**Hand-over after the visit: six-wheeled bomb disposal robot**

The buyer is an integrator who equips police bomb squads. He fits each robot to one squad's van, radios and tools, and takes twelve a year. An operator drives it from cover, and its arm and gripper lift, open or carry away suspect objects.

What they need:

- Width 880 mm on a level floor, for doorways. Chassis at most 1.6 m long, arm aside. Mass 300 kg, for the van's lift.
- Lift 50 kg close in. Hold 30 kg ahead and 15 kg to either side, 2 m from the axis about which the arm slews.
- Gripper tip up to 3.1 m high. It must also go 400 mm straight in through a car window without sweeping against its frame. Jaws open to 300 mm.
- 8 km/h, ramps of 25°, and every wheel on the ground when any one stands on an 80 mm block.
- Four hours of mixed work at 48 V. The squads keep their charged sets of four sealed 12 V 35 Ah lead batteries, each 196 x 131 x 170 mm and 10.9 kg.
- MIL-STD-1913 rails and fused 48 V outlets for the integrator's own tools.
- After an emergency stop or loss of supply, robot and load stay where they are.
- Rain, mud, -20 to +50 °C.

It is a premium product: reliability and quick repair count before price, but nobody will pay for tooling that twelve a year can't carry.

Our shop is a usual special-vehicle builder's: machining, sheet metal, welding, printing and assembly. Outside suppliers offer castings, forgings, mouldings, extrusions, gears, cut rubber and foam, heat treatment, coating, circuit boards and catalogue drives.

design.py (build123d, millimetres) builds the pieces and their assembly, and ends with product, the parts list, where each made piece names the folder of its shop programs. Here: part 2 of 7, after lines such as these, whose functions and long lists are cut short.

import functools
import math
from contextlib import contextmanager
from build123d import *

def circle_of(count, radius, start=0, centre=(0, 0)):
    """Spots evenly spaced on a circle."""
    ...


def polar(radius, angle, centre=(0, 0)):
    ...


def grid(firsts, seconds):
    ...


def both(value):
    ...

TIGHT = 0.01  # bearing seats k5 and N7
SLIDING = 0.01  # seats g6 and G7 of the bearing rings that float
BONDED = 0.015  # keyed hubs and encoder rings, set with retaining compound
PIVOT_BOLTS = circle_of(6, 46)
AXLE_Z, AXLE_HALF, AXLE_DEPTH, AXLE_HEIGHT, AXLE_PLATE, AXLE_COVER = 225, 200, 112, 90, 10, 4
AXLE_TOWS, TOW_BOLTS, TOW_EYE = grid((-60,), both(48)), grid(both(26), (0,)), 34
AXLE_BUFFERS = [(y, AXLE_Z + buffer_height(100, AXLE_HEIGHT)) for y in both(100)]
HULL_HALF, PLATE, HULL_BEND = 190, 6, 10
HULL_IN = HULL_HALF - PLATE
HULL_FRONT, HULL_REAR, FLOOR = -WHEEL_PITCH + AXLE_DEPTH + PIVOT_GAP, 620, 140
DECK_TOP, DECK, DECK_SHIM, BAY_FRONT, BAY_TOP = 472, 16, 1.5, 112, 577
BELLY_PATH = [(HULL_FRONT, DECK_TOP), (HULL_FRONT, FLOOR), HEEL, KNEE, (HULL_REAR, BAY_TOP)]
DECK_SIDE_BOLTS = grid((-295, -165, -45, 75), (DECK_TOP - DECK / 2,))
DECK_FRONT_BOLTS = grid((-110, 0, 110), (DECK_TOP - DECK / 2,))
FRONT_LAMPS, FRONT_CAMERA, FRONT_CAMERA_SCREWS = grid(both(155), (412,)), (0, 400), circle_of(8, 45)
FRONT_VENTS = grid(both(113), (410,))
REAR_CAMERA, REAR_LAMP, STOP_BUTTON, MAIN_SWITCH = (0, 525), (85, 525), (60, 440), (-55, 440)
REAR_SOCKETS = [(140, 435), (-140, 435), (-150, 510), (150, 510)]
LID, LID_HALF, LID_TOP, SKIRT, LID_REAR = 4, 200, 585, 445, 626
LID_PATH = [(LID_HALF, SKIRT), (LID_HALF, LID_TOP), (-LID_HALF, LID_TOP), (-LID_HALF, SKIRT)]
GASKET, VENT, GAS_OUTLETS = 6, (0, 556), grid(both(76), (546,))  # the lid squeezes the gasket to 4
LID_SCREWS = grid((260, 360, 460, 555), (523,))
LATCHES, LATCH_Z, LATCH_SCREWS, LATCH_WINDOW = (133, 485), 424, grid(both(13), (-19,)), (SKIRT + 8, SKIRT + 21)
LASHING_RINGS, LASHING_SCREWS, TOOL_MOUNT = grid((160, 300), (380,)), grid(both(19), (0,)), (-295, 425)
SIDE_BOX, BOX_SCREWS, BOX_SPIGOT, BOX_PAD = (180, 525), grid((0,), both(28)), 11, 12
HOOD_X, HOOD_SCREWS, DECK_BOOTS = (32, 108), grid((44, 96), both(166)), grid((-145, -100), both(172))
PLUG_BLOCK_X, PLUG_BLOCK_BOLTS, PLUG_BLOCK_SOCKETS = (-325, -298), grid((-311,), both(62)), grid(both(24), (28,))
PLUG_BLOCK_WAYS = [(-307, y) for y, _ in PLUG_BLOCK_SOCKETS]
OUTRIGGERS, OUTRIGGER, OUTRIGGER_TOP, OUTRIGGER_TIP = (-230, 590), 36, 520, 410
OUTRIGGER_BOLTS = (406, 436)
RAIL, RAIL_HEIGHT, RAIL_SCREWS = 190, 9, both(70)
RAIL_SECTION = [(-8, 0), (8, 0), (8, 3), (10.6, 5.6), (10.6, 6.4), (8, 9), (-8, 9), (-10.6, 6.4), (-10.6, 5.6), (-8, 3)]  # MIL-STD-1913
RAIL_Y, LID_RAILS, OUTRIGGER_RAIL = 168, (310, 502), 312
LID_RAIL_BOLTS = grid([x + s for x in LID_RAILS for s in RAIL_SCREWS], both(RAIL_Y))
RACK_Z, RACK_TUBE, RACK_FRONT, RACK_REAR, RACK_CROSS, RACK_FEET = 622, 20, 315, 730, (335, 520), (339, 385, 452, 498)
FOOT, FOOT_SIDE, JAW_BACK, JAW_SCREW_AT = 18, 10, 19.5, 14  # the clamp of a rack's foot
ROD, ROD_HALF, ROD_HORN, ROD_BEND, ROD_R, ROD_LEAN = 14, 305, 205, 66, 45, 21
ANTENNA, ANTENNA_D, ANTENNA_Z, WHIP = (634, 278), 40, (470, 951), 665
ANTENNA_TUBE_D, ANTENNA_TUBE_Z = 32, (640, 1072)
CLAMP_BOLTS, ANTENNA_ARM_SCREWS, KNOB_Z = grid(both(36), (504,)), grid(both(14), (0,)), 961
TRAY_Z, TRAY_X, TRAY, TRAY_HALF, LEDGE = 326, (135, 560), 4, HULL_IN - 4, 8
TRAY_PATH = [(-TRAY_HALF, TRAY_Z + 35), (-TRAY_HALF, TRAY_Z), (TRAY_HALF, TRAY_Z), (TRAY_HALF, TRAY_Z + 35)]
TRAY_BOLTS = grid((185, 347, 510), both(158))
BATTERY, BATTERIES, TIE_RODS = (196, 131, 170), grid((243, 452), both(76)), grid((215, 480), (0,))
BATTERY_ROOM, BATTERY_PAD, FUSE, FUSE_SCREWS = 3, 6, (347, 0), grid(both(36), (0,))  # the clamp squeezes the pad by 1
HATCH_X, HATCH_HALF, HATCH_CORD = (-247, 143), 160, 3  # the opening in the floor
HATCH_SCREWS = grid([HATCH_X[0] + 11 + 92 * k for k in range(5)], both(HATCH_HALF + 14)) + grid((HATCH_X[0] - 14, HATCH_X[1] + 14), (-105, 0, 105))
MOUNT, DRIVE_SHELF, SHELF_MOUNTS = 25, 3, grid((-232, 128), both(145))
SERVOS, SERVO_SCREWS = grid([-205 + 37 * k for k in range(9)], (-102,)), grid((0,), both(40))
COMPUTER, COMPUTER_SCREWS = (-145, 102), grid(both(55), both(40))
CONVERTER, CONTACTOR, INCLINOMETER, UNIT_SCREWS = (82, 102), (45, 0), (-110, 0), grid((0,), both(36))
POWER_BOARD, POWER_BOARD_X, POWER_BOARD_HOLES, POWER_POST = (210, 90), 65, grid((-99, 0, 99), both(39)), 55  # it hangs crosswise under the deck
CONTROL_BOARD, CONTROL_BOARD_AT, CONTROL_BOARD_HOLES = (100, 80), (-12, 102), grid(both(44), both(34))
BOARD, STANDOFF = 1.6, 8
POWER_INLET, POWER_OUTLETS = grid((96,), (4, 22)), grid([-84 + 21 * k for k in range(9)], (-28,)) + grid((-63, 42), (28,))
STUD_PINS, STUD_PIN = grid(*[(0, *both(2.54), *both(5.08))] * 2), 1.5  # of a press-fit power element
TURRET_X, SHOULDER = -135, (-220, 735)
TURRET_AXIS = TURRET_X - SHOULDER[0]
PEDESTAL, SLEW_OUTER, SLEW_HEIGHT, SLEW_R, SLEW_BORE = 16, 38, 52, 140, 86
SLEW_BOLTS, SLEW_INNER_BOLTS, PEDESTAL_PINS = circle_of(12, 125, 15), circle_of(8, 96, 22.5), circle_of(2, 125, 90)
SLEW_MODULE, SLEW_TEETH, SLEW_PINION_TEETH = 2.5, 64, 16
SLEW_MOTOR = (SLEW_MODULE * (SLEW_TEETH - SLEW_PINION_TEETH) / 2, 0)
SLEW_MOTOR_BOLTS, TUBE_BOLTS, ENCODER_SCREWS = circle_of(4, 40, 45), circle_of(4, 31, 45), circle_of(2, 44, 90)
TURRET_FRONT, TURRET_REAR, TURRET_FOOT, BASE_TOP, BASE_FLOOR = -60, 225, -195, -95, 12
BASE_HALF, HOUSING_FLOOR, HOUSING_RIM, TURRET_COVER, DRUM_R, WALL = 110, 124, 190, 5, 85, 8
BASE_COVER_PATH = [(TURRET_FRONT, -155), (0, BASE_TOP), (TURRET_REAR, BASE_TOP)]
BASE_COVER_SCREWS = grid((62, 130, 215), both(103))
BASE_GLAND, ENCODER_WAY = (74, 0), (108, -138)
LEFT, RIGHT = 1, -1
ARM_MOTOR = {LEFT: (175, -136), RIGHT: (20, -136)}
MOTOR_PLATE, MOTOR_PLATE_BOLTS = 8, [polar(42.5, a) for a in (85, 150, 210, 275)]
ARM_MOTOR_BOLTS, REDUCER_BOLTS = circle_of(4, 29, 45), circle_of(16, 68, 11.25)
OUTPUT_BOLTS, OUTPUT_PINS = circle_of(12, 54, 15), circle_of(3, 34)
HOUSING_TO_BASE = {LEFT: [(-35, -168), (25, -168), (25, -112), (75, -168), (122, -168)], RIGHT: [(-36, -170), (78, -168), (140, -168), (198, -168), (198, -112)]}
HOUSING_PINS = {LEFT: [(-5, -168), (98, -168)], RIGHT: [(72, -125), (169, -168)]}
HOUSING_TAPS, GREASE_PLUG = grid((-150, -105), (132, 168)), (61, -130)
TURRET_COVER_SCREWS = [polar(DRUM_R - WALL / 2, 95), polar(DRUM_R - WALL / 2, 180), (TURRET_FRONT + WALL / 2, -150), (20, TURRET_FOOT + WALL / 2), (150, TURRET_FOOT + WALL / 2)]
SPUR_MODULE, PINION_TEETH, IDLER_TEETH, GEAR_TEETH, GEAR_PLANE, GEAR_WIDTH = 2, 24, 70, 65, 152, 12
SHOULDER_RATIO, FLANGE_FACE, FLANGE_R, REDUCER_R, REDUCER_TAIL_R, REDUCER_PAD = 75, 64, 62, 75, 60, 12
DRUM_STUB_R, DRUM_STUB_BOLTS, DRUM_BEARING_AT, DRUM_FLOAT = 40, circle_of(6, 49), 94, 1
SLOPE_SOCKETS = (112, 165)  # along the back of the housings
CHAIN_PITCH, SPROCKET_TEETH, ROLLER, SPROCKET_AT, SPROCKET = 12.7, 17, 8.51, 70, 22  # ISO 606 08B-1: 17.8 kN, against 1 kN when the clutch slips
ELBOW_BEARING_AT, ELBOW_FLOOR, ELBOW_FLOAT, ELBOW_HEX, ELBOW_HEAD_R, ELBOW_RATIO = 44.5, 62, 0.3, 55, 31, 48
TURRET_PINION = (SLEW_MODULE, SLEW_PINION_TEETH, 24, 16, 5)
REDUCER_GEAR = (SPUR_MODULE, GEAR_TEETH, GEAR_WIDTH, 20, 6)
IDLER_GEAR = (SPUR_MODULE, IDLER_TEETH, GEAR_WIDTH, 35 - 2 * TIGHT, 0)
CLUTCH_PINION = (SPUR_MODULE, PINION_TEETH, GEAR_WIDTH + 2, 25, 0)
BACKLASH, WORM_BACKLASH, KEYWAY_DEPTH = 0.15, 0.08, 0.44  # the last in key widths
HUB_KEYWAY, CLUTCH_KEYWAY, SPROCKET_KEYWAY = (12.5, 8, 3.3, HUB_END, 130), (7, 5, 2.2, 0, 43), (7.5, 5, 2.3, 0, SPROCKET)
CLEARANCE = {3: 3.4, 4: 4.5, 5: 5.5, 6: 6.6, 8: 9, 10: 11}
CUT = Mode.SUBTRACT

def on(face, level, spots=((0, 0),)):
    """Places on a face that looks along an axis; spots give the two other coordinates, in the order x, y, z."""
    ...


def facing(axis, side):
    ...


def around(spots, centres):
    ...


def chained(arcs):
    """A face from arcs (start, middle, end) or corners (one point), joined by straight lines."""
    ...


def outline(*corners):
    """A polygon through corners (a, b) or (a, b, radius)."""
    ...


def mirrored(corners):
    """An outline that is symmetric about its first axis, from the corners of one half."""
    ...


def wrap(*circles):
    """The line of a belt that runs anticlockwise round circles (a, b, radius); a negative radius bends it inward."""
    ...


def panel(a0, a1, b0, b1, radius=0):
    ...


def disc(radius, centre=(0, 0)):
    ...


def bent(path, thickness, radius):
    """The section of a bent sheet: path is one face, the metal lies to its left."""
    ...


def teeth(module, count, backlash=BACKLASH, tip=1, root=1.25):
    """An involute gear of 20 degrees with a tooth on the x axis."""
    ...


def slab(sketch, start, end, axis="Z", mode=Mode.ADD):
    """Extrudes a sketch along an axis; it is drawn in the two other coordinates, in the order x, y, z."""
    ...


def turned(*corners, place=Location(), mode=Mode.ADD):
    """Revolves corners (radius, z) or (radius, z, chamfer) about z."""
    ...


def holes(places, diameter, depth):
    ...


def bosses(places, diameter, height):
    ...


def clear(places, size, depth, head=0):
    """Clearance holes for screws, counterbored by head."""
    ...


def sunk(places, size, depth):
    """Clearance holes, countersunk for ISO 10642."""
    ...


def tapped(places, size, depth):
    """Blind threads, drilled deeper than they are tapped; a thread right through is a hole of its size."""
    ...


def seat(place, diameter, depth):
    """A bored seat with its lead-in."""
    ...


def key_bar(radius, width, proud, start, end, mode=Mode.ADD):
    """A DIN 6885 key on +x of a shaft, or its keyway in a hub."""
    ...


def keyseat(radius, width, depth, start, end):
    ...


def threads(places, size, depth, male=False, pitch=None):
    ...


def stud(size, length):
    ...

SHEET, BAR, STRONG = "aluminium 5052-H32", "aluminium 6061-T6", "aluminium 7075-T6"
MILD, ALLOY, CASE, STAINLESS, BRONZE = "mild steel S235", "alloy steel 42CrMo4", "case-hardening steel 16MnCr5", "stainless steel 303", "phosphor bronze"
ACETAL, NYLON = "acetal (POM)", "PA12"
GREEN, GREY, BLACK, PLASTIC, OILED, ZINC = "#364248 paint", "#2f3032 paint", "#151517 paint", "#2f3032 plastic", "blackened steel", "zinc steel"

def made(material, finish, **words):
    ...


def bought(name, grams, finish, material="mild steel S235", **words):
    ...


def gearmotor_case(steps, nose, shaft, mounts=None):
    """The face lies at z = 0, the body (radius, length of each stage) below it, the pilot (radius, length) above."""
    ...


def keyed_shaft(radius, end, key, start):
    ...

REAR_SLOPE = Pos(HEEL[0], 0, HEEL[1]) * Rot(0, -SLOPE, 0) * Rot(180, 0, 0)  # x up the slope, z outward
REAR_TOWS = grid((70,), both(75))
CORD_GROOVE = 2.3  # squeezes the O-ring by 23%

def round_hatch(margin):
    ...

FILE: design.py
@made(SHEET, GREEN)
def make_hull_belly():
    """Front wall, floor, rear slope and rear wall in one bent plate."""
    with BuildPart() as part:
        slab(bent(BELLY_PATH, PLATE, HULL_BEND), -HULL_IN, HULL_IN, "Y")
        holes(on("-X", HULL_FRONT, [(0, AXLE_Z)]), 70, PLATE)
        clear(on("-X", HULL_FRONT, around(PIVOT_BOLTS, [(0, AXLE_Z)]) + DECK_FRONT_BOLTS), 8, PLATE)
        clear(on("-X", HULL_FRONT, around(FRONT_CAMERA_SCREWS, [FRONT_CAMERA])), 6, PLATE)
        holes(on("-X", HULL_FRONT, AXLE_BUFFERS), 12.5, PLATE)
        holes(on("-X", HULL_FRONT, [*FRONT_LAMPS, *FRONT_VENTS, FRONT_CAMERA]), 20, PLATE)
        holes(on("+X", HULL_REAR, [REAR_CAMERA, REAR_LAMP, STOP_BUTTON, MAIN_SWITCH, *REAR_SOCKETS]), 20, PLATE)
        slab(round_hatch(0), FLOOR, FLOOR + PLATE, mode=CUT)
        holes(on("-Z", FLOOR, HATCH_SCREWS), 5, PLATE)
        clear([REAR_SLOPE * place for place in on("+Z", 0, around(TOW_BOLTS, REAR_TOWS))], 8, PLATE)
    return part.part


@made(SHEET, GREEN)
def make_hatch():
    """Comes off downward in the workshop, with the drives and the computer on it; no fuse lies here."""
    with BuildPart() as part:
        slab(round_hatch(22), -PLATE, 0)
        slab(round_hatch(5 + 0.65 * HATCH_CORD) - round_hatch(5 - 0.65 * HATCH_CORD), -CORD_GROOVE, 0, mode=CUT)
        holes(on("+Z", 0, SHELF_MOUNTS), 6, PLATE)
        sunk(on("-Z", -PLATE, HATCH_SCREWS), 5, PLATE)
    return part.part


@bought("O-ring 450x3, NBR", 12, "black rubber", "rubber NBR")
def make_hatch_seal():
    with BuildPart() as part:
        path = round_hatch(5).wire()
        with BuildSketch(Plane(path @ 0, z_dir=path % 0)):
            Circle(HATCH_CORD / 2)
        sweep(path=path)
    return part.part


@made(SHEET, GREEN)
def make_bulkhead():
    with BuildPart() as part:
        slab(panel(-HULL_IN, HULL_IN, DECK_TOP - DECK - 10, BAY_TOP), 0, PLATE)
        holes(on("+Z", PLATE, [VENT, *GAS_OUTLETS]), 20, PLATE)
    return part.part


@made(SHEET, GREEN)
def make_tool_mount():
    with BuildPart() as part:
        slab(panel(-24, 24, -28, 28, 4), 0, 12)
        holes(on("+Z", 12), 10, 12)
    return part.part


@bought("folding lashing ring on a plate, stainless", 70, "stainless steel", "stainless steel 304")
def make_lashing_ring():
    with BuildPart() as part:
        slab(panel(-26, 26, -12, 12, 6), 0, 2)
        slab(wrap((-3, 5, 4), (3, 5, 4)), -9, 9, "X")
        slab(wrap((-9, 0, 3), (-9, -24, 10), (9, -24, 10), (9, 0, 3)) - wrap((-6, -8, 2), (-8, -23, 6), (8, -23, 6), (6, -8, 2)), 3, 8)
        clear(on("+Z", 2, LASHING_SCREWS), 5, 2)
    return part.part


DECK_X, DECK_HALF = (HULL_FRONT + PLATE, BAY_FRONT - DECK_SHIM), HULL_IN - DECK_SHIM
POWER_POSTS = [(POWER_BOARD_X + y, -x) for x, y in POWER_BOARD_HOLES]


@made(BAR, GREEN)
def make_deck():
    """Carries the turret and its drive; a bead of sealant runs round it. z = 0 is its top."""
    axis = [(TURRET_X, 0)]
    motor = around([SLEW_MOTOR], axis)
    with BuildPart() as part:
        slab(panel(*DECK_X, -DECK_HALF, DECK_HALF), -DECK, 0)
        slab(panel(POWER_BOARD_X - 27, POWER_BOARD_X + 27, -145, 145, 12), -DECK, 0, mode=CUT)  # the fuses are changed through it
        holes(on("+Z", 0, axis), 52, DECK)
        seat(on("+Z", 0, axis)[0], 66, 2.5)
        seat(on("-Z", -DECK, motor)[0], 48, DECK)
        holes(on("+Z", 0, around(SLEW_MOTOR_BOLTS, motor)), 6, DECK)
        holes(on("+Z", 0, around(SLEW_BOLTS, axis)), 10, DECK)
        holes(on("+Z", 0, around(PEDESTAL_PINS, axis)), 7.98, DECK)
        holes(on("+Z", 0, [*PLUG_BLOCK_WAYS, (TURRET_X - 55, 0)]), 13, DECK)
        holes(on("+Z", 0, DECK_BOOTS), 16, DECK)
        tapped(on("+Z", 0, around(ENCODER_SCREWS, axis) + HOOD_SCREWS), 4, 11)
        tapped(on("-Z", -DECK, POWER_POSTS), 3, 8)
        holes(on("+Z", 0, PLUG_BLOCK_BOLTS), 6, DECK)
        tapped(on("-X", DECK_X[0], [(y, -DECK / 2) for y, _ in DECK_FRONT_BOLTS]), 8, 17)
        for side in (-1, 1):
            tapped(on(facing("Y", side), side * DECK_HALF, [(x, -DECK / 2) for x, _ in DECK_SIDE_BOLTS]), 8, 17)
    return part.part


@made(SHEET, "aluminium")
def make_deck_shim():
    """Fills the room that the deck needs between the welded and painted sides; its thickness is chosen to suit."""
    with BuildPart() as part:
        slab(panel(*DECK_X, DECK_TOP - DECK, DECK_TOP), 0, DECK_SHIM)
        clear(on("+Z", DECK_SHIM, DECK_SIDE_BOLTS), 8, DECK_SHIM)
    return part.part


@bought("angled cable boot M16, with blanking plug", 22, "black rubber", "PA6", threads=stud(16, 12))
def make_deck_boot():
    with BuildPart() as part:
        turned((0, -12), (8, -12), (8, 0), (12.5, 0), (12.5, 6), (10.5, 6), (10.5, 14), (12.5, 18), (12.5, 56, 4), (0, 56))
    return part.part


@made(NYLON, "#2a3236 plastic")
def make_deck_hood():
    with BuildPart() as part:
        slab(panel(*HOOD_X, -180, 180, 8), 0, 58)
        chamfer(part.edges().group_by(Axis.Z)[-1], 4)
        slab(panel(HOOD_X[0] + 3, HOOD_X[1] - 3, -152, 152, 5), 0, 54, mode=CUT)
        clear(on("+Z", 58, HOOD_SCREWS), 4, 58, 50)
    return part.part


@made(BAR, GREEN)
def make_plug_block():
    """Stands before the turret and takes two tool sockets in blind bores, each with a way down into the hull."""
    with BuildPart() as part:
        slab(outline((-135, 0), (135, 0), (88, 60, 8), (-88, 60, 8)), *PLUG_BLOCK_X, "X")
        slab(panel(-50, 50, 8, 52, 6), PLUG_BLOCK_X[0], PLUG_BLOCK_X[0] + 8, "X", CUT)
        tapped(on("-X", PLUG_BLOCK_X[0] + 8, PLUG_BLOCK_SOCKETS), 20, 11)
        holes(on("-Z", 0, PLUG_BLOCK_WAYS), 9, 28)
        clear(on("+Z", 60, PLUG_BLOCK_BOLTS), 6, 60, 21)
    return part.part


@made(SHEET, GREEN)
def make_battery_lid():
    """Lifts off with the rack when its four latches are open; a slot in each skirt passes the socket box's pad."""
    x, z = SIDE_BOX
    with BuildPart() as part:
        slab(bent(LID_PATH, LID, LID), BAY_FRONT, LID_REAR, "X")
        cuts = [outline((OUTRIGGERS[1] - 22, SKIRT - 1), (LID_REAR + 1, SKIRT - 1), (LID_REAR + 1, 538), (OUTRIGGERS[1] - 22, 538, 4)),
                outline((x - 14, SKIRT - 1), (x + 14, SKIRT - 1), (x + 14, z + 39, 8), (x - 14, z + 39, 8)), *[panel(at - 13, at + 13, *LATCH_WINDOW, 1.5) for at in LATCHES]]
        for cut in cuts:
            slab(cut, -LID_HALF, LID_HALF, "Y", CUT)
        clear(on("+Z", LID_TOP, LID_RAIL_BOLTS), 4, LID)
        for side in (-1, 1):
            clear(on(facing("Y", side), side * LID_HALF, LID_SCREWS), 5, LID)
    return part.part


@bought("rubber buffer 20x5.5 with M5 steel socket", 4, "black rubber", "rubber EPDM", threads=threads(on("-Z", 0), 5, 4.7))
def make_lid_buffer():
    """Guides the skirt past the hull."""
    with BuildPart() as part:
        turned((2.5, 0), (10, 0), (10, 5.5, 3), (0, 5.5), (0, 4.7), (2.5, 4.7))
    return part.part


@made(SHEET, GREEN)
def make_box_pad():
    with BuildPart() as part:
        slab(panel(-12, 12, -36, 36, 6), 0, BOX_PAD)
        holes(on("+Z", BOX_PAD), 14, BOX_PAD)
        clear(on("+Z", BOX_PAD, BOX_SCREWS), 4, BOX_PAD)
    return part.part


@made("foam", "black rubber")
def make_lid_gasket():
    with BuildPart() as part:
        slab(panel(BAY_FRONT, HULL_REAR, 2 - HULL_HALF, HULL_HALF - 2, 2) - panel(BAY_FRONT + 10, HULL_REAR - 10, 12 - HULL_HALF, HULL_HALF - 12, 4), 0, GASKET)
    return part.part


@made("aluminium 6063-T6", "#151517 anodised aluminium")
def make_rail():
    """Accessory rail to MIL-STD-1913, with lands at its screws."""
    with BuildPart() as part:
        slab(outline(*RAIL_SECTION), -RAIL / 2, RAIL / 2, "X")
        for x in range(-90, 91, 10):
            if x not in RAIL_SCREWS:
                slab(panel(x - 2.6, x + 2.6, -12, 12), RAIL_HEIGHT - 3, RAIL_HEIGHT, mode=CUT)
        sunk(on("+Z", RAIL_HEIGHT, grid(RAIL_SCREWS, (0,))), 4, RAIL_HEIGHT)
    return part.part


@made(BAR, GREEN)
def make_outrigger():
    """x runs outward from the hull's side, y is the height over the floor."""
    tip, top = OUTRIGGER_TIP - HULL_HALF, OUTRIGGER_TOP
    with BuildPart() as part:
        slab(outline((0, 390), (26, 390, 4), (26, 455, 10), (62, top - 32, 10), (tip, top - 32, 3), (tip, top, 3), (0, top)), -OUTRIGGER / 2, OUTRIGGER / 2)
        tapped(on("-X", 0, grid(OUTRIGGER_BOLTS, (0,))), 8, 17)
        tapped(on("+Y", top, [(OUTRIGGER_RAIL - HULL_HALF + s, 0) for s in RAIL_SCREWS]), 4, 10)
        holes(on("+Z", OUTRIGGER / 2, around(CLAMP_BOLTS, [(ANTENNA[1] - HULL_HALF, 0)])), 8, OUTRIGGER)
    return part.part


HOOK_TIP = (8.3, 3.3)  # on the lower flank of a MIL-STD-1913 rail, which slopes at 45 degrees


@made(MILD, BLACK)
def make_rack_foot():
    """Stands on the rail and hooks under its inner flank; y runs outward. The feet are tacked to the rack while they are clamped on the rails."""
    (y, z), top, relief = HOOK_TIP, RACK_Z - RACK_TUBE / 2 - LID_TOP, 2.6
    flank_end = (-y - 2.5, z + 2.5)
    centre = polar(relief, 45, flank_end)
    with BuildPart() as part:
        slab(chained([((-18, 1),), ((-y, 1),), ((-y, z),), (flank_end, polar(relief, 135, centre), polar(relief, 35, centre)), ((-5.5, RAIL_HEIGHT),),
                      ((FOOT_SIDE, RAIL_HEIGHT),), ((FOOT_SIDE, top),), ((-18, top),)]), -FOOT / 2, FOOT / 2, "X")
        tapped(on("+Y", FOOT_SIDE, [(0, JAW_SCREW_AT)]), 5, 13)
    return part.part


@made(MILD, OILED)
def make_rack_jaw():
    """Rocks on its heel and grips under the rail's outer flank with half of its screw's 5 kN: a foot holds 4 kN of lift, and 20 kg on the rack's rod ask 0.15."""
    (y, z), face = HOOK_TIP, FOOT_SIDE + 1.5
    with BuildPart() as part:
        slab(outline((y, 1), (JAW_BACK, 1, 1), (JAW_BACK, 25, 1), (FOOT_SIDE, 25), (FOOT_SIDE, 21), (face, 19.5, 2.6), (face, z + face - y, 2.6), (y, z)), -FOOT / 2, FOOT / 2, "X")
        clear(on("+Y", JAW_BACK, [(0, JAW_SCREW_AT)]), 5, JAW_BACK - face)
    return part.part


@bought("quick-release accessory clamp for MIL-STD-1913 rail, with locking pin", 190, GREEN, BAR)
def make_rail_clamp():
    with BuildPart() as part:
        slab(panel(-42, 42, -18, 18, 4), 1, 17)
        slab(panel(-30, 30, -16, 16, 8), 17, 32)
        slab(outline(*RAIL_SECTION), -42, 42, "X", CUT)
        holes(on("+Z", 32), 20, 14)
    return part.part


def square_tube(length):
    with BuildPart() as part:
        half = RACK_TUBE / 2
        slab(panel(-half, half, -half, half, 3) - panel(1.5 - half, half - 1.5, 1.5 - half, half - 1.5, 1.5), 0, length)
    return part.part


@made(MILD, BLACK)
def make_rack_side():
    return square_tube(RACK_REAR - RACK_FRONT)


@made(MILD, BLACK)
def make_rack_cross():
    return square_tube(2 * RAIL_Y - RACK_TUBE)


def horn_path():
    """Points of the rack's rod from its middle outward: end of the straight, middle and end of the bend, tip."""
    centre = (ROD_HALF, ROD_R)
    bend = [polar(ROD_R, ROD_BEND * t - 90, centre) for t in (0, 0.5, 1)]
    return [*bend, polar(ROD_HORN, ROD_BEND, bend[-1])]


@made(MILD, BLACK)
def make_rack_rod():
    right = horn_path()
    left = [(-x, y) for x, y in right]
    with BuildPart() as part:
        with BuildLine() as path:
            Line(left[3], left[2])
            ThreePointArc(*left[2::-1])
            Line(left[0], right[0])
            ThreePointArc(*right[:3])
            Line(*right[2:])
        with BuildSketch(Plane(left[3], z_dir=Vector(left[2]) - Vector(left[3]))):
            Circle(ROD / 2)
            Circle(ROD / 2 - 2, mode=CUT)
        sweep(path=path.wire())
    return part.part


ANTENNA_BACK = OUTRIGGERS[1] + OUTRIGGER / 2 - ANTENNA[0]


@made(BAR, GREEN)
def make_antenna_clamp():
    with BuildPart() as part:
        slab(mirrored([(ANTENNA_BACK, 46), (ANTENNA_BACK + 16, 46), (ANTENNA_BACK + 16, 24, 5.2), (27, 24, 10)]), 484, 528)
        seat(on("+Z", 528)[0], ANTENNA_D + 0.2, 44)
        clear(on("+X", ANTENNA_BACK + 16, CLAMP_BOLTS), 8, 16)
        holes(on("+X", 27, grid((0,), (494, 518))), 6, 8)
    return part.part


@made(BAR, BLACK)
def make_antenna_mast():
    with BuildPart() as part:
        slab(disc(ANTENNA_D / 2) - disc(ANTENNA_D / 2 - 3), *ANTENNA_Z)
    return part.part


@made(BAR, BLACK)
def make_antenna_tube():
    """Slides in the mast; the knob clamps it."""
    with BuildPart() as part:
        slab(disc(ANTENNA_TUBE_D / 2) - disc(ANTENNA_TUBE_D / 2 - 3), *ANTENNA_TUBE_Z)
    return part.part


@made(BAR, BLACK)
def make_antenna_collar():
    """Sits on the mast's end; z = 0 is the knob's axis."""
    step, bore = ANTENNA_Z[1] - KNOB_Z, ANTENNA_TUBE_D / 2 + 0.3
    with BuildPart() as part:
        turned((ANTENNA_D / 2 + 0.1, step - 14, 0.5), (27, step - 14, 1), (27, 10, 1), (bore, 10, 0.5), (bore, step), (ANTENNA_D / 2 + 0.1, step))
        holes(on("+X", 27), 8, 13)
    return part.part


@made(BAR, "aluminium")
def make_antenna_cap():
    with BuildPart() as part:
        turned((8, -20), (ANTENNA_TUBE_D / 2 - 3.1, -20, 1), (ANTENNA_TUBE_D / 2 - 3.1, 0), (20, 0), (20, 14, 1), (8, 14))
        tapped(on("+Z", 14, ANTENNA_ARM_SCREWS), 4, 10)
    return part.part


@made(SHEET, BLACK)
def make_antenna_arm():
    with BuildPart() as part:
        slab(wrap((0, 0, 20), (0, 112, 16)), 0, 4)
        holes(on("+Z", 4, grid((0,), (0, 112))), 16.5, 4)
        sunk(on("+Z", 4, ANTENNA_ARM_SCREWS), 4, 4)
    return part.part


WHIP_NAME = "glass-fibre whip antenna with M16 foot"


@bought(WHIP_NAME, 380, "white plastic", "PA6-GF30", threads=stud(16, 15))
def make_whip():
    with BuildPart() as part:
        turned((0, -15), (8, -15), (8, 0), (17, 0), (17, 28, 3), (11, 28), (10, WHIP - 20), (0, WHIP - 20))
    return part.part


@bought(WHIP_NAME, 8, "#d8482a plastic", "PVC")
def make_whip_tip():
    with BuildPart() as part:
        turned((0, 0), (11, 0), (11, 20, 3), (0, 20))
    return part.part


@bought("satellite navigation antenna with M16 foot", 140, "#8a8d90 plastic", "ASA", threads=stud(16, 12))
def make_satellite_antenna():
    with BuildPart() as part:
        turned((0, -12), (8, -12), (8, 0), (42, 0), (42, 8, 2), (24, 16), (0, 17))
    return part.part


KNOB_STUD = 13


@bought("wing knob with M8 stud", 25, "#c4503c plastic", "PA6", threads=stud(8, KNOB_STUD))
def make_mast_knob():
    with BuildPart() as part:
        turned((0, -KNOB_STUD), (4, -KNOB_STUD, 0.5), (4, 0), (9, 0), (9, 8), (0, 8))
        slab(wrap((-9, 0, 8), (9, 0, 8)), 8, 22)
    return part.part


LATCH, LATCH_PIVOT, LATCH_DRAW, LATCH_SWING = "butterfly draw latch on a raised base, stainless, self-locking cam, draws 4", 14.5, 4, 60


@bought(LATCH, 55, "stainless steel", "stainless steel 304")
def make_latch():
    """y is up, z = 0 the hull's side."""
    with BuildPart() as part:
        slab(panel(-20, 20, -26, 16, 3), 0, 3)
        slab(panel(-16, 16, -8, 16), 3, LATCH_PIVOT - 4.1)
        for side in (-1, 1):
            slab(wrap((-3, LATCH_PIVOT - 1, 5), (LATCH_DRAW + 3, LATCH_PIVOT - 1, 5)), *sorted((11.1 * side, 15 * side)), "X")
        clear(on("+Z", 3, LATCH_SCREWS), 5, 3)
    return part.part


@bought(LATCH, 35, "stainless steel", "stainless steel 304")
def make_latch_hook():
    """Reaches through a window of the skirt and draws its lower edge down; the wing raises it, and it swings out."""
    edge, skirt = LATCH_WINDOW[0] - LATCH_Z, LID_HALF - LID - HULL_HALF
    with BuildPart() as part:
        slab(disc(4, (0, LATCH_PIVOT)), -11, 11, "X")
        slab(outline((0, 12.5), (edge, 12.5), (edge, skirt - 0.4), (edge - 2.5, skirt - 0.4), (edge - 2.5, skirt - 3), (edge + 2.5, skirt - 3, 2), (edge + 2.5, 15, 2), (0, 15)), -11, 11, "X")
        bosses(on("+Z", 15, [(0, 14)]), 14, 4)
        slab(wrap((-10, 14, 7), (10, 14, 7)), 19, 21.5)
    return part.part


def fitting(*profile):
    """A panel fitting that screws into an M20 x 1.5 hole; the panel's face is z = 0."""
    with BuildPart() as part:
        turned((0, -6), (10, -6), (10, 0), *profile)
    return part.part


@bought("membrane vent plug M20, IP67", 9, "#1a1a1a plastic", "PA6", threads=stud(20, 6))
def make_vent_plug():
    """Evens out the pressure in the hull."""
    return fitting((12, 0), (12, 6, 1), (0, 6))


NIPPLE, GAS_NIPPLES, GAS_OUTLET = 10, grid(both(5), (0,)), 6


@bought("battery gas outlet M20 with flame arrester and two hose nipples", 16, "#1a1a1a plastic", "PA6", threads=stud(20, 6))
def make_gas_outlet():
    """Leads the gas of two batteries out of the hull."""
    with BuildPart() as part:
        turned((0, -6), (10, -6), (10, 0), (13, 0), (13, GAS_OUTLET, 1), (0, GAS_OUTLET))
        bosses(on("+Z", GAS_OUTLET, GAS_NIPPLES), 4.5, NIPPLE)
        holes(on("-Z", -6), 15, GAS_OUTLET + 3)
        holes(on("+Z", GAS_OUTLET + NIPPLE, GAS_NIPPLES), 3, GAS_OUTLET + NIPPLE)
    return part.part


LAMP = "LED lamp 12 V 6 W"


@bought(LAMP + ", panel mount M20", 120, BLACK, BAR, inside="clear", threads=stud(20, 6))
def make_lamp():
    return fitting((17, 0), (24, 8), (24, 30), (26, 30), (26, 42, 1.5), (20, 42), (19, 38), (0, 40))


@bought(LAMP + ", upright M20", 140, GREEN, BAR, threads=stud(20, 6))
def make_axle_lamp():
    with BuildPart() as part:
        turned((0, -6), (10, -6), (10, 0), (17, 0), (17, 14), (0, 14))
        turned((0, -26), (20, -26, 5), (20, 14), (23, 14), (23, 27, 1.5), (18, 27), (18, 24), (0, 24), place=on("-X", 0, [(0, 30)])[0])
    return part.part


@bought(LAMP + ", upright M20", 6, "#d9d6c8 plastic", "PC")
def make_lamp_lens():
    with BuildPart() as part:
        turned((0, 0), (18, 0), (18, 2), (10, 4), (0, 4.5))
    return part.part


@bought("driving camera 12 V, colour and infrared, tilting, M20", 260, "#22292d paint", BAR, threads=stud(20, 6))
def make_driving_camera():
    return fitting((38, 0), (38, 14, 3), (27, 14), (27, 10), (20, 18), (10, 23), (0, 24))


@bought("circular socket with cap, IP67, M20", 45, "#77704f paint", BAR, threads=stud(20, 6))
def make_socket():
    return fitting((15, 0), (15, 4), (11, 4), (11, 10), (14, 10), (14, 24, 2), (0, 24))


@bought("battery switch 48 V 250 A, M20", 110, "#1a1a1a plastic", "PA6", threads=stud(20, 6))
def make_main_switch():
    with BuildPart() as part:
        turned((0, -6), (10, -6), (10, 0), (24, 0), (24, 16, 3), (0, 16))
        slab(panel(-5, 5, -22, 22, 3), 16, 32)
    return part.part


STOP = "emergency stop button, two break contacts, M20"


@bought(STOP, 50, "#e0b020 plastic", "PA6", threads=stud(20, 6))
def make_stop_button():
    return fitting((30, 0), (30, 3), (15, 3), (15, 18), (0, 18))


@bought(STOP, 15, "#d0281e plastic", "PA6")
def make_stop_mushroom():
    with BuildPart() as part:
        turned((0, 0), (12, 0), (20, 5), (20, 14, 4), (0, 16))
    return part.part


@bought("junction box with two keyed sockets, IP67", 120, "#3a3836 plastic", "PA6-GF30")
def make_socket_box():
    """Lies on z = 0, with its cable spigot through the wall; its sockets look along +x."""
    with BuildPart() as part:
        slab(panel(-20, 20, -36, 36, 6), 0, 3)
        slab(panel(-20, 20, -23, 23, 4), 3, 26)
        bosses(on("-Z", 0), 13.6, BOX_SPIGOT)
        for place in on("+X", 20, grid(both(11), (15,))):
            turned((0, 0), (7, 0), (7, 6), (9.5, 6), (9.5, 22, 1.5), (0, 22), place=place)
        clear(on("+Z", 3, BOX_SCREWS), 4, 3)
    return part.part


# ================================================================ supply and electronics
@made(SHEET, GREEN)
def make_tray_ledge():
    with BuildPart() as part:
        slab(panel(*TRAY_X, HULL_IN - 36, HULL_IN), 0, LEDGE)
        holes(on("+Z", LEDGE, TRAY_BOLTS[1::2]), 6, LEDGE)
    return part.part


@made(SHEET, "aluminium")
def make_battery_tray():
    """Lies on two ledges, 4 clear of each side; its slots take up the hull's width."""
    with BuildPart() as part:
        slab(bent(TRAY_PATH, TRAY, TRAY), *TRAY_X, "X")
        clear(on("-Z", TRAY_Z, TIE_RODS), 6, TRAY)
        for x, y in TRAY_BOLTS:
            slab(wrap((x, y - 1.5, 3.3), (x, y + 1.5, 3.3)), TRAY_Z, TRAY_Z + TRAY, mode=CUT)
    return part.part


def battery_windows(thickness, room, corner, rod_hole):
    length, width = BATTERY[0] / 2 + room, BATTERY[1] / 2 + room
    slab(panel(*TRAY_X, -152, 152, 4) - [panel(x - length, x + length, y - width, y + width, corner) for x, y in BATTERIES], 0, thickness)
    holes(on("+Z", thickness, TIE_RODS), rod_hole, thickness)


@made(SHEET, "aluminium")
def make_battery_frame():
    """Its windows leave room for the largest and for a swollen battery."""
    with BuildPart() as part:
        battery_windows(3, BATTERY_ROOM, 3, CLEARANCE[6])
    return part.part


@made("foam", "black rubber")
def make_battery_collar():
    """Centres the batteries in the frame's windows, and passes the tie rods' jam nuts."""
    with BuildPart() as part:
        battery_windows(6, -1, 5, 14)
    return part.part


CLAMP_X, CLAMP_Z = (TIE_RODS[0][0] - 30, TIE_RODS[1][0] + 30), TRAY_Z + TRAY + BATTERY[2] + BATTERY_PAD - 1


@made(SHEET, "aluminium")
def make_battery_clamp():
    """Carries the main fuse."""
    with BuildPart() as part:
        slab(panel(*CLAMP_X, -32, 32, 8), 0, 6)
        clear(on("+Z", 6, TIE_RODS), 6, 6)
        clear(on("+Z", 6, around(FUSE_SCREWS, [FUSE])), 4, 6)
    return part.part


@made("rubber EPDM", "black rubber")
def make_battery_pad():
    """Lets the clamp press on all four batteries."""
    with BuildPart() as part:
        slab(panel(*CLAMP_X, -32, 32, 8) - panel(CLAMP_X[0] + 15, CLAMP_X[1] - 15, -9, 9, 4), 0, BATTERY_PAD)
    return part.part


TERMINALS = grid(both(75), (42,))


@bought("sealed lead battery 12 V 35 Ah with central degassing nipple", 10900, "#44474a plastic", "ABS")
def make_battery():
    length, width, height = BATTERY
    with BuildPart() as part:
        slab(panel(-length / 2, length / 2, -width / 2, width / 2, 6), 0, height)
        bosses(on("+Z", height, TERMINALS), 16, 8)
        bosses(on("+Z", height), 4.5, NIPPLE)
    return part.part


@bought("rubber mount 20x25, M6 stud and socket", 22, "black rubber", "rubber NR", threads=stud(6, 6) + threads(on("+Z", MOUNT), 6, 9))
def make_rubber_mount():
    with BuildPart() as part:
        turned((0, -6), (3, -6), (3, 0), (10, 0), (10, MOUNT), (3, MOUNT), (3, MOUNT - 9), (0, MOUNT - 9))
    return part.part


BOARD_POSTS = around(CONTROL_BOARD_HOLES, [CONTROL_BOARD_AT])
UNIT_HOLES = around(SERVO_SCREWS, SERVOS) + around(COMPUTER_SCREWS, [COMPUTER]) + around(UNIT_SCREWS, [CONVERTER, CONTACTOR, INCLINOMETER])

@made(SHEET, "aluminium")
def make_drive_shelf():
    with BuildPart() as part:
        slab(round_hatch(-2), 0, DRIVE_SHELF)
        clear(on("+Z", DRIVE_SHELF, SHELF_MOUNTS), 6, DRIVE_SHELF)
        clear(on("+Z", DRIVE_SHELF, UNIT_HOLES), 4, DRIVE_SHELF)
        holes(on("+Z", DRIVE_SHELF, BOARD_POSTS), 3, DRIVE_SHELF)
    return part.part


def unit_threads(spots):
    return (on("-Z", 0, spots), 4, 8)


@bought("servo drive 48 V 20 A, 40 A peak, CANopen, with brake output", 380, "#2c4f86 paint", BAR, threads=threads(*unit_threads(SERVO_SCREWS)))
def make_servo_drive():
    with BuildPart() as part:
        slab(panel(-12, 8, -55, 55, 1), 0, 78)
        for z in range(4, 78, 10):
            slab(panel(8, 16, -55, 55), z, z + 2)
        slab(panel(-8, 4, -46, -6) + panel(-8, 4, 6, 46), 78, 88)
        holes(*unit_threads(SERVO_SCREWS))
    return part.part


@bought("computer with radio modem and video encoder 12 V 25 W", 1500, "#55585c paint", BAR, threads=threads(*unit_threads(COMPUTER_SCREWS)))
def make_computer():
    with BuildPart() as part:
        slab(panel(-70, 70, -55, 55, 4), 0, 70)
        for y in range(-48, 49, 12):
            slab(panel(-64, 64, y - 1.5, y + 1.5), 70, 80)
        holes(*unit_threads(COMPUTER_SCREWS))
    return part.part


@bought("converter 48 V to 12 V 200 W, with 10 A input fuse", 520, "aluminium", BAR, threads=threads(*unit_threads(UNIT_SCREWS)))
def make_converter():
    with BuildPart() as part:
        slab(panel(-32, 32, -52, 52, 3), 0, 36)
        holes(*unit_threads(UNIT_SCREWS))
    return part.part


@bought("sealed contactor 48 V 200 A, coil 12 V", 430, "#1a1a1a plastic", "PA6-GF30", threads=threads(*unit_threads(UNIT_SCREWS)))
def make_contactor():
    with BuildPart() as part:
        slab(wrap((0, -36, 8), (0, 0, 29), (0, 36, 8), (0, 0, 29)), 0, 10)
        turned((0, 10), (28, 10), (28, 60, 3), (0, 60))
        bosses(on("+Z", 60, grid(both(13), (0,))), 8, 14)
        holes(*unit_threads(UNIT_SCREWS))
    return part.part


@bought("two-axis inclinometer 12 V, gyro-stabilised, CANopen", 130, "#2c4f86 paint", BAR, threads=threads(*unit_threads(UNIT_SCREWS)))
def make_inclinometer():
    with BuildPart() as part:
        slab(panel(-20, 20, -42, 42, 6), 0, 24)
        bosses(on("+Z", 24), 12, 12)
        holes(*unit_threads(UNIT_SCREWS))
    return part.part


@bought("fuse 150 A 58 V in its holder", 110, "#8a2a20 plastic", "PA6-GF30", threads=threads(*unit_threads(FUSE_SCREWS)))
def make_main_fuse():
    with BuildPart() as part:
        slab(panel(-46, 46, -16, 16, 5), 0, 20)
        bosses(on("+Z", 20, grid(both(26), (0,))), 8, 8)
        holes(*unit_threads(FUSE_SCREWS))
    return part.part


def spacer(height, stud_length):
    with BuildPart() as part:
        slab(outline(*circle_of(6, 3.17)), 0, height)
        bosses(on("-Z", 0), 3, stud_length)
        holes(on("+Z", height), 3, 6.5)
    return part.part


@bought("spacer M3x8, male and female", 2, "brass", "brass C360", threads=stud(3, 3) + threads(on("+Z", STANDOFF), 3, 6.5))
def make_board_spacer():
    return spacer(STANDOFF, 3)


@bought("spacer M3x55, male and female", 12, "brass", "brass C360", threads=stud(3, 6) + threads(on("+Z", POWER_POST), 3, 6.5))
def make_power_board_spacer():
    return spacer(POWER_POST, 6)


def bare_board(size, spots, pins=()):
    with BuildPart() as part:
        slab(panel(-size[0] / 2, size[0] / 2, -size[1] / 2, size[1] / 2), 0, BOARD)
        holes(on("+Z", BOARD, spots), 3.2, BOARD)
        if pins:
            holes(on("+Z", BOARD, pins), STUD_PIN, BOARD)
    return part.part


@made("FR4", "green plastic")
def make_power_board():
    return bare_board(POWER_BOARD, POWER_BOARD_HOLES, around(STUD_PINS, POWER_INLET))


@made("FR4", "green plastic")
def make_control_board():
    return bare_board(CONTROL_BOARD, CONTROL_BOARD_HOLES)


# ================================================================ turret
@made(BAR, BLACK)
def make_pedestal():
    """Two dowels locate it on the deck, and its lip centres the slewing ring."""
    with BuildPart() as part:
        turned((113, 0), (158, 0), (158, PEDESTAL + 4, 1), (SLEW_R + 0.03, PEDESTAL + 4, 0.5), (SLEW_R + 0.03, PEDESTAL), (113, PEDESTAL))
        clear(on("+Z", PEDESTAL, SLEW_BOLTS), 10, PEDESTAL)
        holes(on("+Z", PEDESTAL, PEDESTAL_PINS), 8.03, PEDESTAL)
    return part.part


SLEW = "sealed four-point slewing ring 280x155x52, inner teeth m2.5 z64"
SLEW_THREADS = (on("+Z", SLEW_HEIGHT, SLEW_INNER_BOLTS), 8, 20)


@bought(SLEW, 6000, OILED, ALLOY)
def make_slewing_outer_ring():
    with BuildPart() as part:
        turned((110.2, 0), (SLEW_R, 0, 1), (SLEW_R, SLEW_OUTER, 1), (110.2, SLEW_OUTER), (110.2, 26), (115.2, 21), (110.2, 16))
        clear(on("+Z", SLEW_OUTER, SLEW_BOLTS), 10, SLEW_OUTER)
    return part.part


@bought(SLEW, 6200, OILED, ALLOY, threads=threads(*SLEW_THREADS))
def make_slewing_inner_ring():
    with BuildPart() as part:
        turned((70, 7), (SLEW_BORE, 7), (SLEW_BORE, 5), (110.1, 5), (110.1, 16.1), (115, 21), (110.1, 25.9), (110.1, SLEW_HEIGHT, 1), (SLEW_BORE, SLEW_HEIGHT, 0.5), (SLEW_BORE, 33), (70, 33))
        slab(teeth(SLEW_MODULE, SLEW_TEETH, -0.2, 1.25, 0.7), 7, 33, mode=CUT)
        holes(*SLEW_THREADS)
    return part.part


SLEW_DRIVE = "brushless geared motor 48 V 150 W, 225:1, with spring brake, slip clutch and encoder"
SLEW_PINION_AT = DECK + PEDESTAL + 8


@bought(SLEW_DRIVE, 3400, BLACK)
def make_turret_gearmotor():
    with BuildPart() as part:
        gearmotor_case([(32, 100), (30, 75), (27, 40)], (18, SLEW_PINION_AT - 2), 8)
        slab(disc(23.98) - disc(17), 0, 10)
        for spot in SLEW_MOTOR_BOLTS:
            slab(wrap((*spot, 6), (spot[0] * 0.55, spot[1] * 0.55, 9)), -8, 0)
        clear(on("-Z", -8, SLEW_MOTOR_BOLTS), 6, 8)
    return part.part


@bought(SLEW_DRIVE, 150, "steel")
def make_turret_gearmotor_shaft():
    with BuildPart() as part:
        keyed_shaft(8 - BONDED, SLEW_PINION_AT + 24, 5, SLEW_PINION_AT + 1)
    return part.part


def spur_gear(module, count, width, bore, key, windows=()):
    with BuildPart() as part:
        slab(teeth(module, count), 0, width)
        radius = bore / 2
        turned((0, 0), (radius + 0.5, 0), (radius, 0.5), (radius, width - 0.5), (radius + 0.5, width), (0, width), mode=CUT)
        if key:
            key_bar(radius, key, key * KEYWAY_DEPTH, 0, width, CUT)
        if windows:
            holes(on("+Z", width, windows), 25, width)
    return part.part


@made(CASE, "steel")
def make_turret_pinion():
    return spur_gear(*TURRET_PINION)


@made(BAR, "aluminium")
def make_cable_tube():
    """Hangs under the turret and guards the harness. Its flange centres it in the slewing ring, its spigot the turret's base on it."""
    with BuildPart() as part:
        turned((21, 3.5, 1.5), (25 - BONDED, 3.5, 0.5), (25 - BONDED, 0), (SLEW_BORE - 0.03, 0), (SLEW_BORE - 0.03, -6, 1), (25 - BONDED, -6), (25 - BONDED, -84, 0.5), (21, -84, 1.5))
        clear(on("-Z", -6, TUBE_BOLTS), 5, 6)
    return part.part


TURRET_ENCODER = "multi-turn absolute ring encoder 17 bit, bore 50, air gap 0.5"


@bought(TURRET_ENCODER, 110, "#2c4f86 paint", BAR)
def make_turret_encoder():
    with BuildPart() as part:
        turned((30.5, -2), (32.98, -2, 0.3), (32.98, 0), (37, 0), (37, 12), (30.5, 12))
        slab(wrap((0, -44, 6), (0, 44, 6)) - disc(32), 0, 3)
        clear(on("+Z", 3, ENCODER_SCREWS), 4, 3)
    return part.part


@bought(TURRET_ENCODER, 60, "steel")
def make_turret_encoder_ring():
    with BuildPart() as part:
        slab(disc(30) - disc(25), 1, 13)
    return part.part


@made(STRONG, GREY)
def make_turret_base():
    """Joins the two housings and holds their motors."""
    floor = TURRET_FOOT + BASE_FLOOR
    axis = [(TURRET_AXIS, 0)]
    with BuildPart() as part:
        slab(outline((TURRET_FRONT, TURRET_FOOT), (TURRET_REAR, TURRET_FOOT), BASE_COVER_PATH[2], (*BASE_COVER_PATH[1], 4), BASE_COVER_PATH[0]), -BASE_HALF, BASE_HALF)
        slab(panel(TURRET_FRONT + WALL, TURRET_REAR - WALL, -96, 96, 11), floor, BASE_TOP, "Y", CUT)
        slab(panel(TURRET_FRONT, 0, -85, 85), BASE_COVER_PATH[0][1] - 1, BASE_TOP, "Y", CUT)
        holes(on("+Y", floor, axis), 42, BASE_FLOOR)
        seat(on("-Y", TURRET_FOOT, axis)[0], 50, 4)
        holes(on("+Y", floor, around(TUBE_BOLTS, axis)), 5, BASE_FLOOR)
        clear(on("+Y", floor, around(SLEW_INNER_BOLTS, axis)), 8, BASE_FLOOR)
        tapped(on("+Y", BASE_TOP, BASE_COVER_SCREWS), 4, 9)
        for side in (LEFT, RIGHT):
            holes(on(facing("Z", side), side * BASE_HALF, [ARM_MOTOR[side]]), 73, 24)
            holes(on(facing("Z", side), side * BASE_HALF, HOUSING_TO_BASE[side]), 10, 14.5)
            holes(on(facing("Z", side), side * BASE_HALF, HOUSING_PINS[side]), 7.98, 14.5)
            holes(on(facing("Z", side), side * BASE_HALF, [ENCODER_WAY]), 13, 14.5)
    return part.part


@made(SHEET, GREY)
def make_turret_base_cover():
    with BuildPart() as part:
        slab(bent(BASE_COVER_PATH, 3, 4), 0.5 - BASE_HALF, BASE_HALF - 0.5)
        clear(on("+Y", BASE_TOP + 3, BASE_COVER_SCREWS), 4, 3)
        holes(on("+Y", BASE_TOP + 3, [BASE_GLAND]), 16.5, 3)
    return part.part


def idler_centre(side):
    near, far, reach = SPUR_MODULE * (GEAR_TEETH + IDLER_TEETH) / 2, SPUR_MODULE * (PINION_TEETH + IDLER_TEETH) / 2, math.hypot(*ARM_MOTOR[side])
    spread = math.degrees(math.acos((near**2 + reach**2 - far**2) / (2 * near * reach)))
    return polar(near, bearing_of((0, 0), ARM_MOTOR[side]) - side * spread)


def bearing_of(start, end):
    return math.degrees(math.atan2(end[1] - start[1], end[0] - start[0]))


def housing_outline(side, inset=0):
    """A drum ahead of a sloping back, which ends in a round nose on the left and square on the right."""
    corner = 4 if not inset else 11
    edge = corner + inset
    back = [(TURRET_REAR - 60, TURRET_FOOT + 60, 60 - inset)] if side == LEFT else [(TURRET_REAR - edge, TURRET_FOOT + edge, corner), (TURRET_REAR - 20, -84, 20 - inset)]
    return wrap((0, 0, DRUM_R - inset), (TURRET_FRONT - 12, -66, -12 - inset), (TURRET_FRONT + edge, TURRET_FOOT + edge, corner), *back)


def housing_slope(along):
    """A place on the back of the right housing."""
    centre, radius = (TURRET_REAR - 20, -84), 20
    normal = bearing_of((0, 0), centre) + math.degrees(math.acos((DRUM_R - radius) / math.hypot(*centre)))
    return Location(Plane((*polar(along, normal - 90, polar(DRUM_R, normal)), -160), x_dir=(0, 0, 1), z_dir=polar(1, normal)))


PAD_TOP = HOUSING_FLOOR + REDUCER_PAD


def reducer_pit():
    """What is left of the left housing's floor beside the reducer's pad, with round corners for the cutter."""
    with BuildSketch(mode=Mode.PRIVATE) as pit:
        add(housing_outline(LEFT, WALL) - disc(DRUM_R))
        offset(amount=-10.5)
        offset(amount=10.5)
    return pit.sketch


def turret_housing(side):
    motor = [ARM_MOTOR[side]]
    with BuildPart() as part:
        slab(housing_outline(side), BASE_HALF, HOUSING_RIM)
        slab(housing_outline(side, WALL), HOUSING_FLOOR, HOUSING_RIM, mode=CUT)
        floor, thick = functools.partial(on, "+Z", HOUSING_FLOOR), HOUSING_FLOOR - BASE_HALF
        if side == LEFT:  # the reducer sits in a recess from the inner side, under a raised pad
            slab(housing_outline(side, 1) - reducer_pit(), HOUSING_FLOOR, PAD_TOP)
            seat(on("-Z", BASE_HALF)[0], 2 * REDUCER_R + 0.1, thick)
            holes(on("+Z", PAD_TOP), 2 * REDUCER_TAIL_R + 1, REDUCER_PAD)
            clear(on("+Z", PAD_TOP, REDUCER_BOLTS), 8, REDUCER_PAD)
        else:
            seat(floor()[0], 2 * DRUM_STUB_R + 0.1, thick)
            holes(floor(DRUM_STUB_BOLTS), 6, thick)
        seat(floor(motor)[0], 72.1, thick)
        holes(floor(HOUSING_PINS[side]), 8.03, thick)
        tapped(on("-X", TURRET_FRONT, HOUSING_TAPS), 4, 5)
        holes(floor([idler_centre(side)]), 8, thick)
        holes(floor([ENCODER_WAY]), 13, thick)
        holes(floor(around(MOTOR_PLATE_BOLTS, motor)), 5, thick)
        clear(floor(HOUSING_TO_BASE[side]), 10, thick)
        tapped(on("+Z", HOUSING_RIM, TURRET_COVER_SCREWS), 4, 10)
        if side == RIGHT:
            mirror(about=Plane.XY, mode=Mode.REPLACE)
            holes([housing_slope(along) for along in SLOPE_SOCKETS], 20, WALL + 0.5)
    return part.part


@made(STRONG, GREY)
def make_left_turret_housing():
    return turret_housing(LEFT)


@made(STRONG, GREY)
def make_right_turret_housing():
    return turret_housing(RIGHT)


def turret_cover(side):
    with BuildPart() as part:
        slab(housing_outline(side), 0, TURRET_COVER)
        clear(on("+Z", TURRET_COVER, TURRET_COVER_SCREWS), 4, TURRET_COVER)
        if side == RIGHT:
            holes(on("+Z", TURRET_COVER, [GREASE_PLUG]), 6, TURRET_COVER)
    return part.part


@made(SHEET, GREY)
def make_left_turret_cover():
    return turret_cover(LEFT)


@made(SHEET, GREY)
def make_right_turret_cover():
    return turret_cover(RIGHT)


# ---------------------------------------------------------------- shoulder and elbow drives
ARM_DRIVE = "brushless geared motor 48 V 400 W, 10:1, with spring brake and encoder"
ARM_DRIVE_MOUNTS = (on("+Z", 0, ARM_MOTOR_BOLTS), 5, 12)
CLUTCH_AT = GEAR_PLANE - 9


@bought(ARM_DRIVE, 3700, BLACK, threads=threads(*ARM_DRIVE_MOUNTS))
def make_arm_gearmotor():
    with BuildPart() as part:
        gearmotor_case([(36, 62), (35, 92), (32, 44)], (16, 16), 7, ARM_DRIVE_MOUNTS)
    return part.part


@bought(ARM_DRIVE, 120, "steel")
def make_arm_gearmotor_shaft():
    with BuildPart() as part:
        keyed_shaft(7 - BONDED, 54, 5, 22)
    return part.part


@made(BAR, "aluminium")
def make_motor_plate():
    """Lets a gearmotor come out through the turret cover, with the arm in place."""
    with BuildPart() as part:
        slab(wrap((0, 0, 39), *[(*spot, 5.5) for spot in MOTOR_PLATE_BOLTS]), 0, MOTOR_PLATE)
        seat(on("-Z", 0)[0], 32, MOTOR_PLATE)
        clear(on("+Z", MOTOR_PLATE, ARM_MOTOR_BOLTS + MOTOR_PLATE_BOLTS), 5, MOTOR_PLATE)
    return part.part


# The last stage has a ring of 120 and five planets, 32 wide: 3.3 kN a mesh and 1150 MPa on the flanks at 1450 N m, against 1500. It turns at 1.5 rpm.
REDUCER = f"three-stage planetary reducer {SHOULDER_RATIO}:1 for slow joints, 1450 N m, 1600 peak, 3200 shock, with main bearing and absolute output encoder"
REDUCER_FRONT, REDUCER_END = FLANGE_FACE + 4, GEAR_PLANE - 4
REDUCER_THREADS, OUTPUT_THREADS = (on("+Z", HOUSING_FLOOR, REDUCER_BOLTS), 8, 16), (on("-Z", FLANGE_FACE, OUTPUT_BOLTS), 10, 18)


@bought(REDUCER, 4300, OILED, ALLOY, threads=threads(*REDUCER_THREADS))
def make_shoulder_reducer():
    """Sixteen M8 hold it in the housing by friction up to 3600 N m."""
    race, back = FLANGE_FACE + 12, REDUCER_END - 6
    with BuildPart() as part:
        turned((FLANGE_R + 0.2, REDUCER_FRONT), (REDUCER_R, REDUCER_FRONT, 1), (REDUCER_R, HOUSING_FLOOR, 0.5), (REDUCER_TAIL_R, HOUSING_FLOOR), (REDUCER_TAIL_R, REDUCER_END, 1), (10.2, REDUCER_END),
               (10.2, back), (52, back), (52, race + 10.1), (66.2, race + 10.1), (66.2, race - 0.1), (FLANGE_R + 0.2, race - 0.1))
        holes(*REDUCER_THREADS)
    return part.part


@bought(REDUCER, 250, "steel", ALLOY)
def make_shoulder_reducer_input():
    with BuildPart() as part:
        turned((0, 116.2), (17, 116.2), (17, 140), (10 - BONDED, 140), (10 - BONDED, GEAR_PLANE + GEAR_WIDTH + 1, 0.5), (0, GEAR_PLANE + GEAR_WIDTH + 1))
        key_bar(10, 5.96, 2.3, GEAR_PLANE - 1, GEAR_PLANE + GEAR_WIDTH)
    return part.part


@bought(REDUCER, 4850, "steel", ALLOY, threads=threads(*OUTPUT_THREADS))
def make_shoulder_reducer_output():
    """Twelve M10 on hard washers, at 38 kN each, hold the member by friction up to 3700 N m; three dowels of 12 locate it and bear 2800 more."""
    race = FLANGE_FACE + 12
    with BuildPart() as part:
        turned((0, FLANGE_FACE), (FLANGE_R, FLANGE_FACE, 0.5), (FLANGE_R, race), (66, race), (66, race + 10), (51.8, race + 10), (51.8, 141), (17.2, 141), (17.2, 116), (0, 116))
        holes(*OUTPUT_THREADS)
        holes(on("-Z", FLANGE_FACE, OUTPUT_PINS), 12.03, 14)
    return part.part


STUB_END = GEAR_PLANE - 2
JACKSHAFT_BEARINGS, JACKSHAFT_KEYS = (DRUM_BEARING_AT, STUB_END - 12), [(SPROCKET_AT + 3, SPROCKET_AT + 19), (GEAR_PLANE, GEAR_PLANE + 14)]


@made(STRONG, "aluminium")
def make_drum_stub():
    """Stands in the right housing: the arm's right member runs on it, and the jackshaft in it. The drum bearing floats on it, as the reducer locates the arm."""
    shoulder, (near, far) = DRUM_BEARING_AT + 13 + DRUM_FLOAT, JACKSHAFT_BEARINGS
    with BuildPart() as part:
        turned((21 - TIGHT, near, 0.5), (30 - SLIDING, near, 0.5), (30 - SLIDING, shoulder), (33.5, shoulder), (33.5, BASE_HALF), (DRUM_STUB_R, BASE_HALF, 0.5), (DRUM_STUB_R, HOUSING_FLOOR), (58, HOUSING_FLOOR),
               (58, HOUSING_FLOOR + 8, 1), (28, HOUSING_FLOOR + 8), (28, STUB_END, 1), (21 - TIGHT, STUB_END, 0.5), (21 - TIGHT, far), (18, far), (18, near + 12), (21 - TIGHT, near + 12))
        clear(on("+Z", HOUSING_FLOOR + 8, DRUM_STUB_BOLTS), 6, 8)
    return part.part


@made(ALLOY, "steel")
def make_jackshaft():
    """Takes the elbow's drive from the spur gear to the chain, on the shoulder axis."""
    collar, end = SPROCKET_AT + SPROCKET, GEAR_PLANE + GEAR_WIDTH + 4
    with BuildPart() as part:
        turned((0, SPROCKET_AT), (7.5 - BONDED, SPROCKET_AT, 0.5), (7.5 - BONDED, collar), (13, collar), (13, DRUM_BEARING_AT), (10 + TIGHT / 2, DRUM_BEARING_AT), (10 + TIGHT / 2, STUB_END),
               (10 - BONDED, STUB_END), (10 - BONDED, end, 0.5), (0, end))
        keyseat(7.5, 5, 3, *JACKSHAFT_KEYS[0])
        keyseat(10, 6, 3.5, *JACKSHAFT_KEYS[1])
    return part.part


@made(CASE, "steel")
def make_reducer_gear():
    return spur_gear(*REDUCER_GEAR, circle_of(6, 39, 30))


@made(CASE, "steel")
def make_idler_gear():
    return spur_gear(*IDLER_GEAR, circle_of(8, 46))


@made(CASE, "steel")
def make_clutch_pinion():
    return spur_gear(*CLUTCH_PINION)


@made(ALLOY, OILED)
def make_idler_post():
    shoulder = GEAR_PLANE + 0.5
    with BuildPart() as part:
        turned((4.25, HOUSING_FLOOR), (14, HOUSING_FLOOR), (14, shoulder - 3, 1), (9.5, shoulder - 3), (9.5, shoulder), (7.5 + TIGHT / 2, shoulder), (7.5 + TIGHT / 2, shoulder + 10.8, 0.5), (4.25, shoulder + 10.8))
    return part.part


@bought("hardened washer ISO 7089 10.5x20x2, 300 HV", 4, ZINC, "steel C45")
def make_hard_washer():
    with BuildPart() as part:
        slab(disc(10) - disc(5.25), 0, 2)
    return part.part


@bought("washer 8.4x20x2", 4, ZINC)
def make_wide_washer():
    with BuildPart() as part:
        slab(disc(10) - disc(4.2), 0, 2)
    return part.part


CLUTCH_THREAD, CLUTCH_TABS, SPRING_FITTED = (25, 1.5, 28, CLUTCH_KEYWAY[4]), grid((0,), both(13.3)), 2.5


@made(ALLOY, OILED, threads=threads(on("+Z", CLUTCH_THREAD[3]), 25, CLUTCH_THREAD[3] - CLUTCH_THREAD[2], True, 1.5))
def make_clutch_hub():
    """Three springs in series pinch the pinion with 4.2 kN between linings that are made to run in the gears' grease (friction 0.09).
    The nut is set with a torque wrench to slip at 13 N m: the loaded arm asks 8.0 at the shoulder and 8.3 at the elbow, so it still lifts at a friction of 0.06.
    Driving, the clutches pass 2280 and 1400 N m; the loaded arm turns them back at 2.2 g, with 3060 and 2040, short of the reducers' shock torques."""
    with BuildPart() as part:
        turned((7, 0, 0.5), (22, 0, 0.5), (22, 6), (12.47, 6), (12.47, 25.35), (11.4, 25.35), (11.4, CLUTCH_THREAD[2]), (12.5, CLUTCH_THREAD[2]), (12.5, CLUTCH_THREAD[3], 1), (7, CLUTCH_THREAD[3], 0.5))
        key_bar(*CLUTCH_KEYWAY, CUT)
        holes(on("+Z", CLUTCH_THREAD[3], CLUTCH_TABS), 6, 20)
    return part.part


@bought("sintered bronze friction lining 42x25.2x2, for wet running", 12, "bronze", "sintered bronze")
def make_clutch_lining():
    with BuildPart() as part:
        slab(disc(21) - disc(12.6), 0, 2)
    return part.part


@made(MILD, "steel")
def make_clutch_plate():
    with BuildPart() as part:
        slab(disc(25.5) - (disc(12.7) - [disc(2.7, tab) for tab in CLUTCH_TABS]), 0, 3)
    return part.part


@bought("disc spring DIN 2093 B 50 (50x25.4x2, free height 3.4)", 23, OILED, "spring steel")
def make_disc_spring():
    with BuildPart() as part:
        turned((12.7, SPRING_FITTED - 2), (23.5, 0), (25, 0), (25, 2), (14.5, SPRING_FITTED), (12.7, SPRING_FITTED))
    return part.part


# ================================================================ lower arm
DRIVE_JOURNAL_END, ELBOW_JOURNAL_END, OUTPUT_SINK = ELBOW_BEARING_AT + 12, ELBOW_BEARING_AT + 15, 12
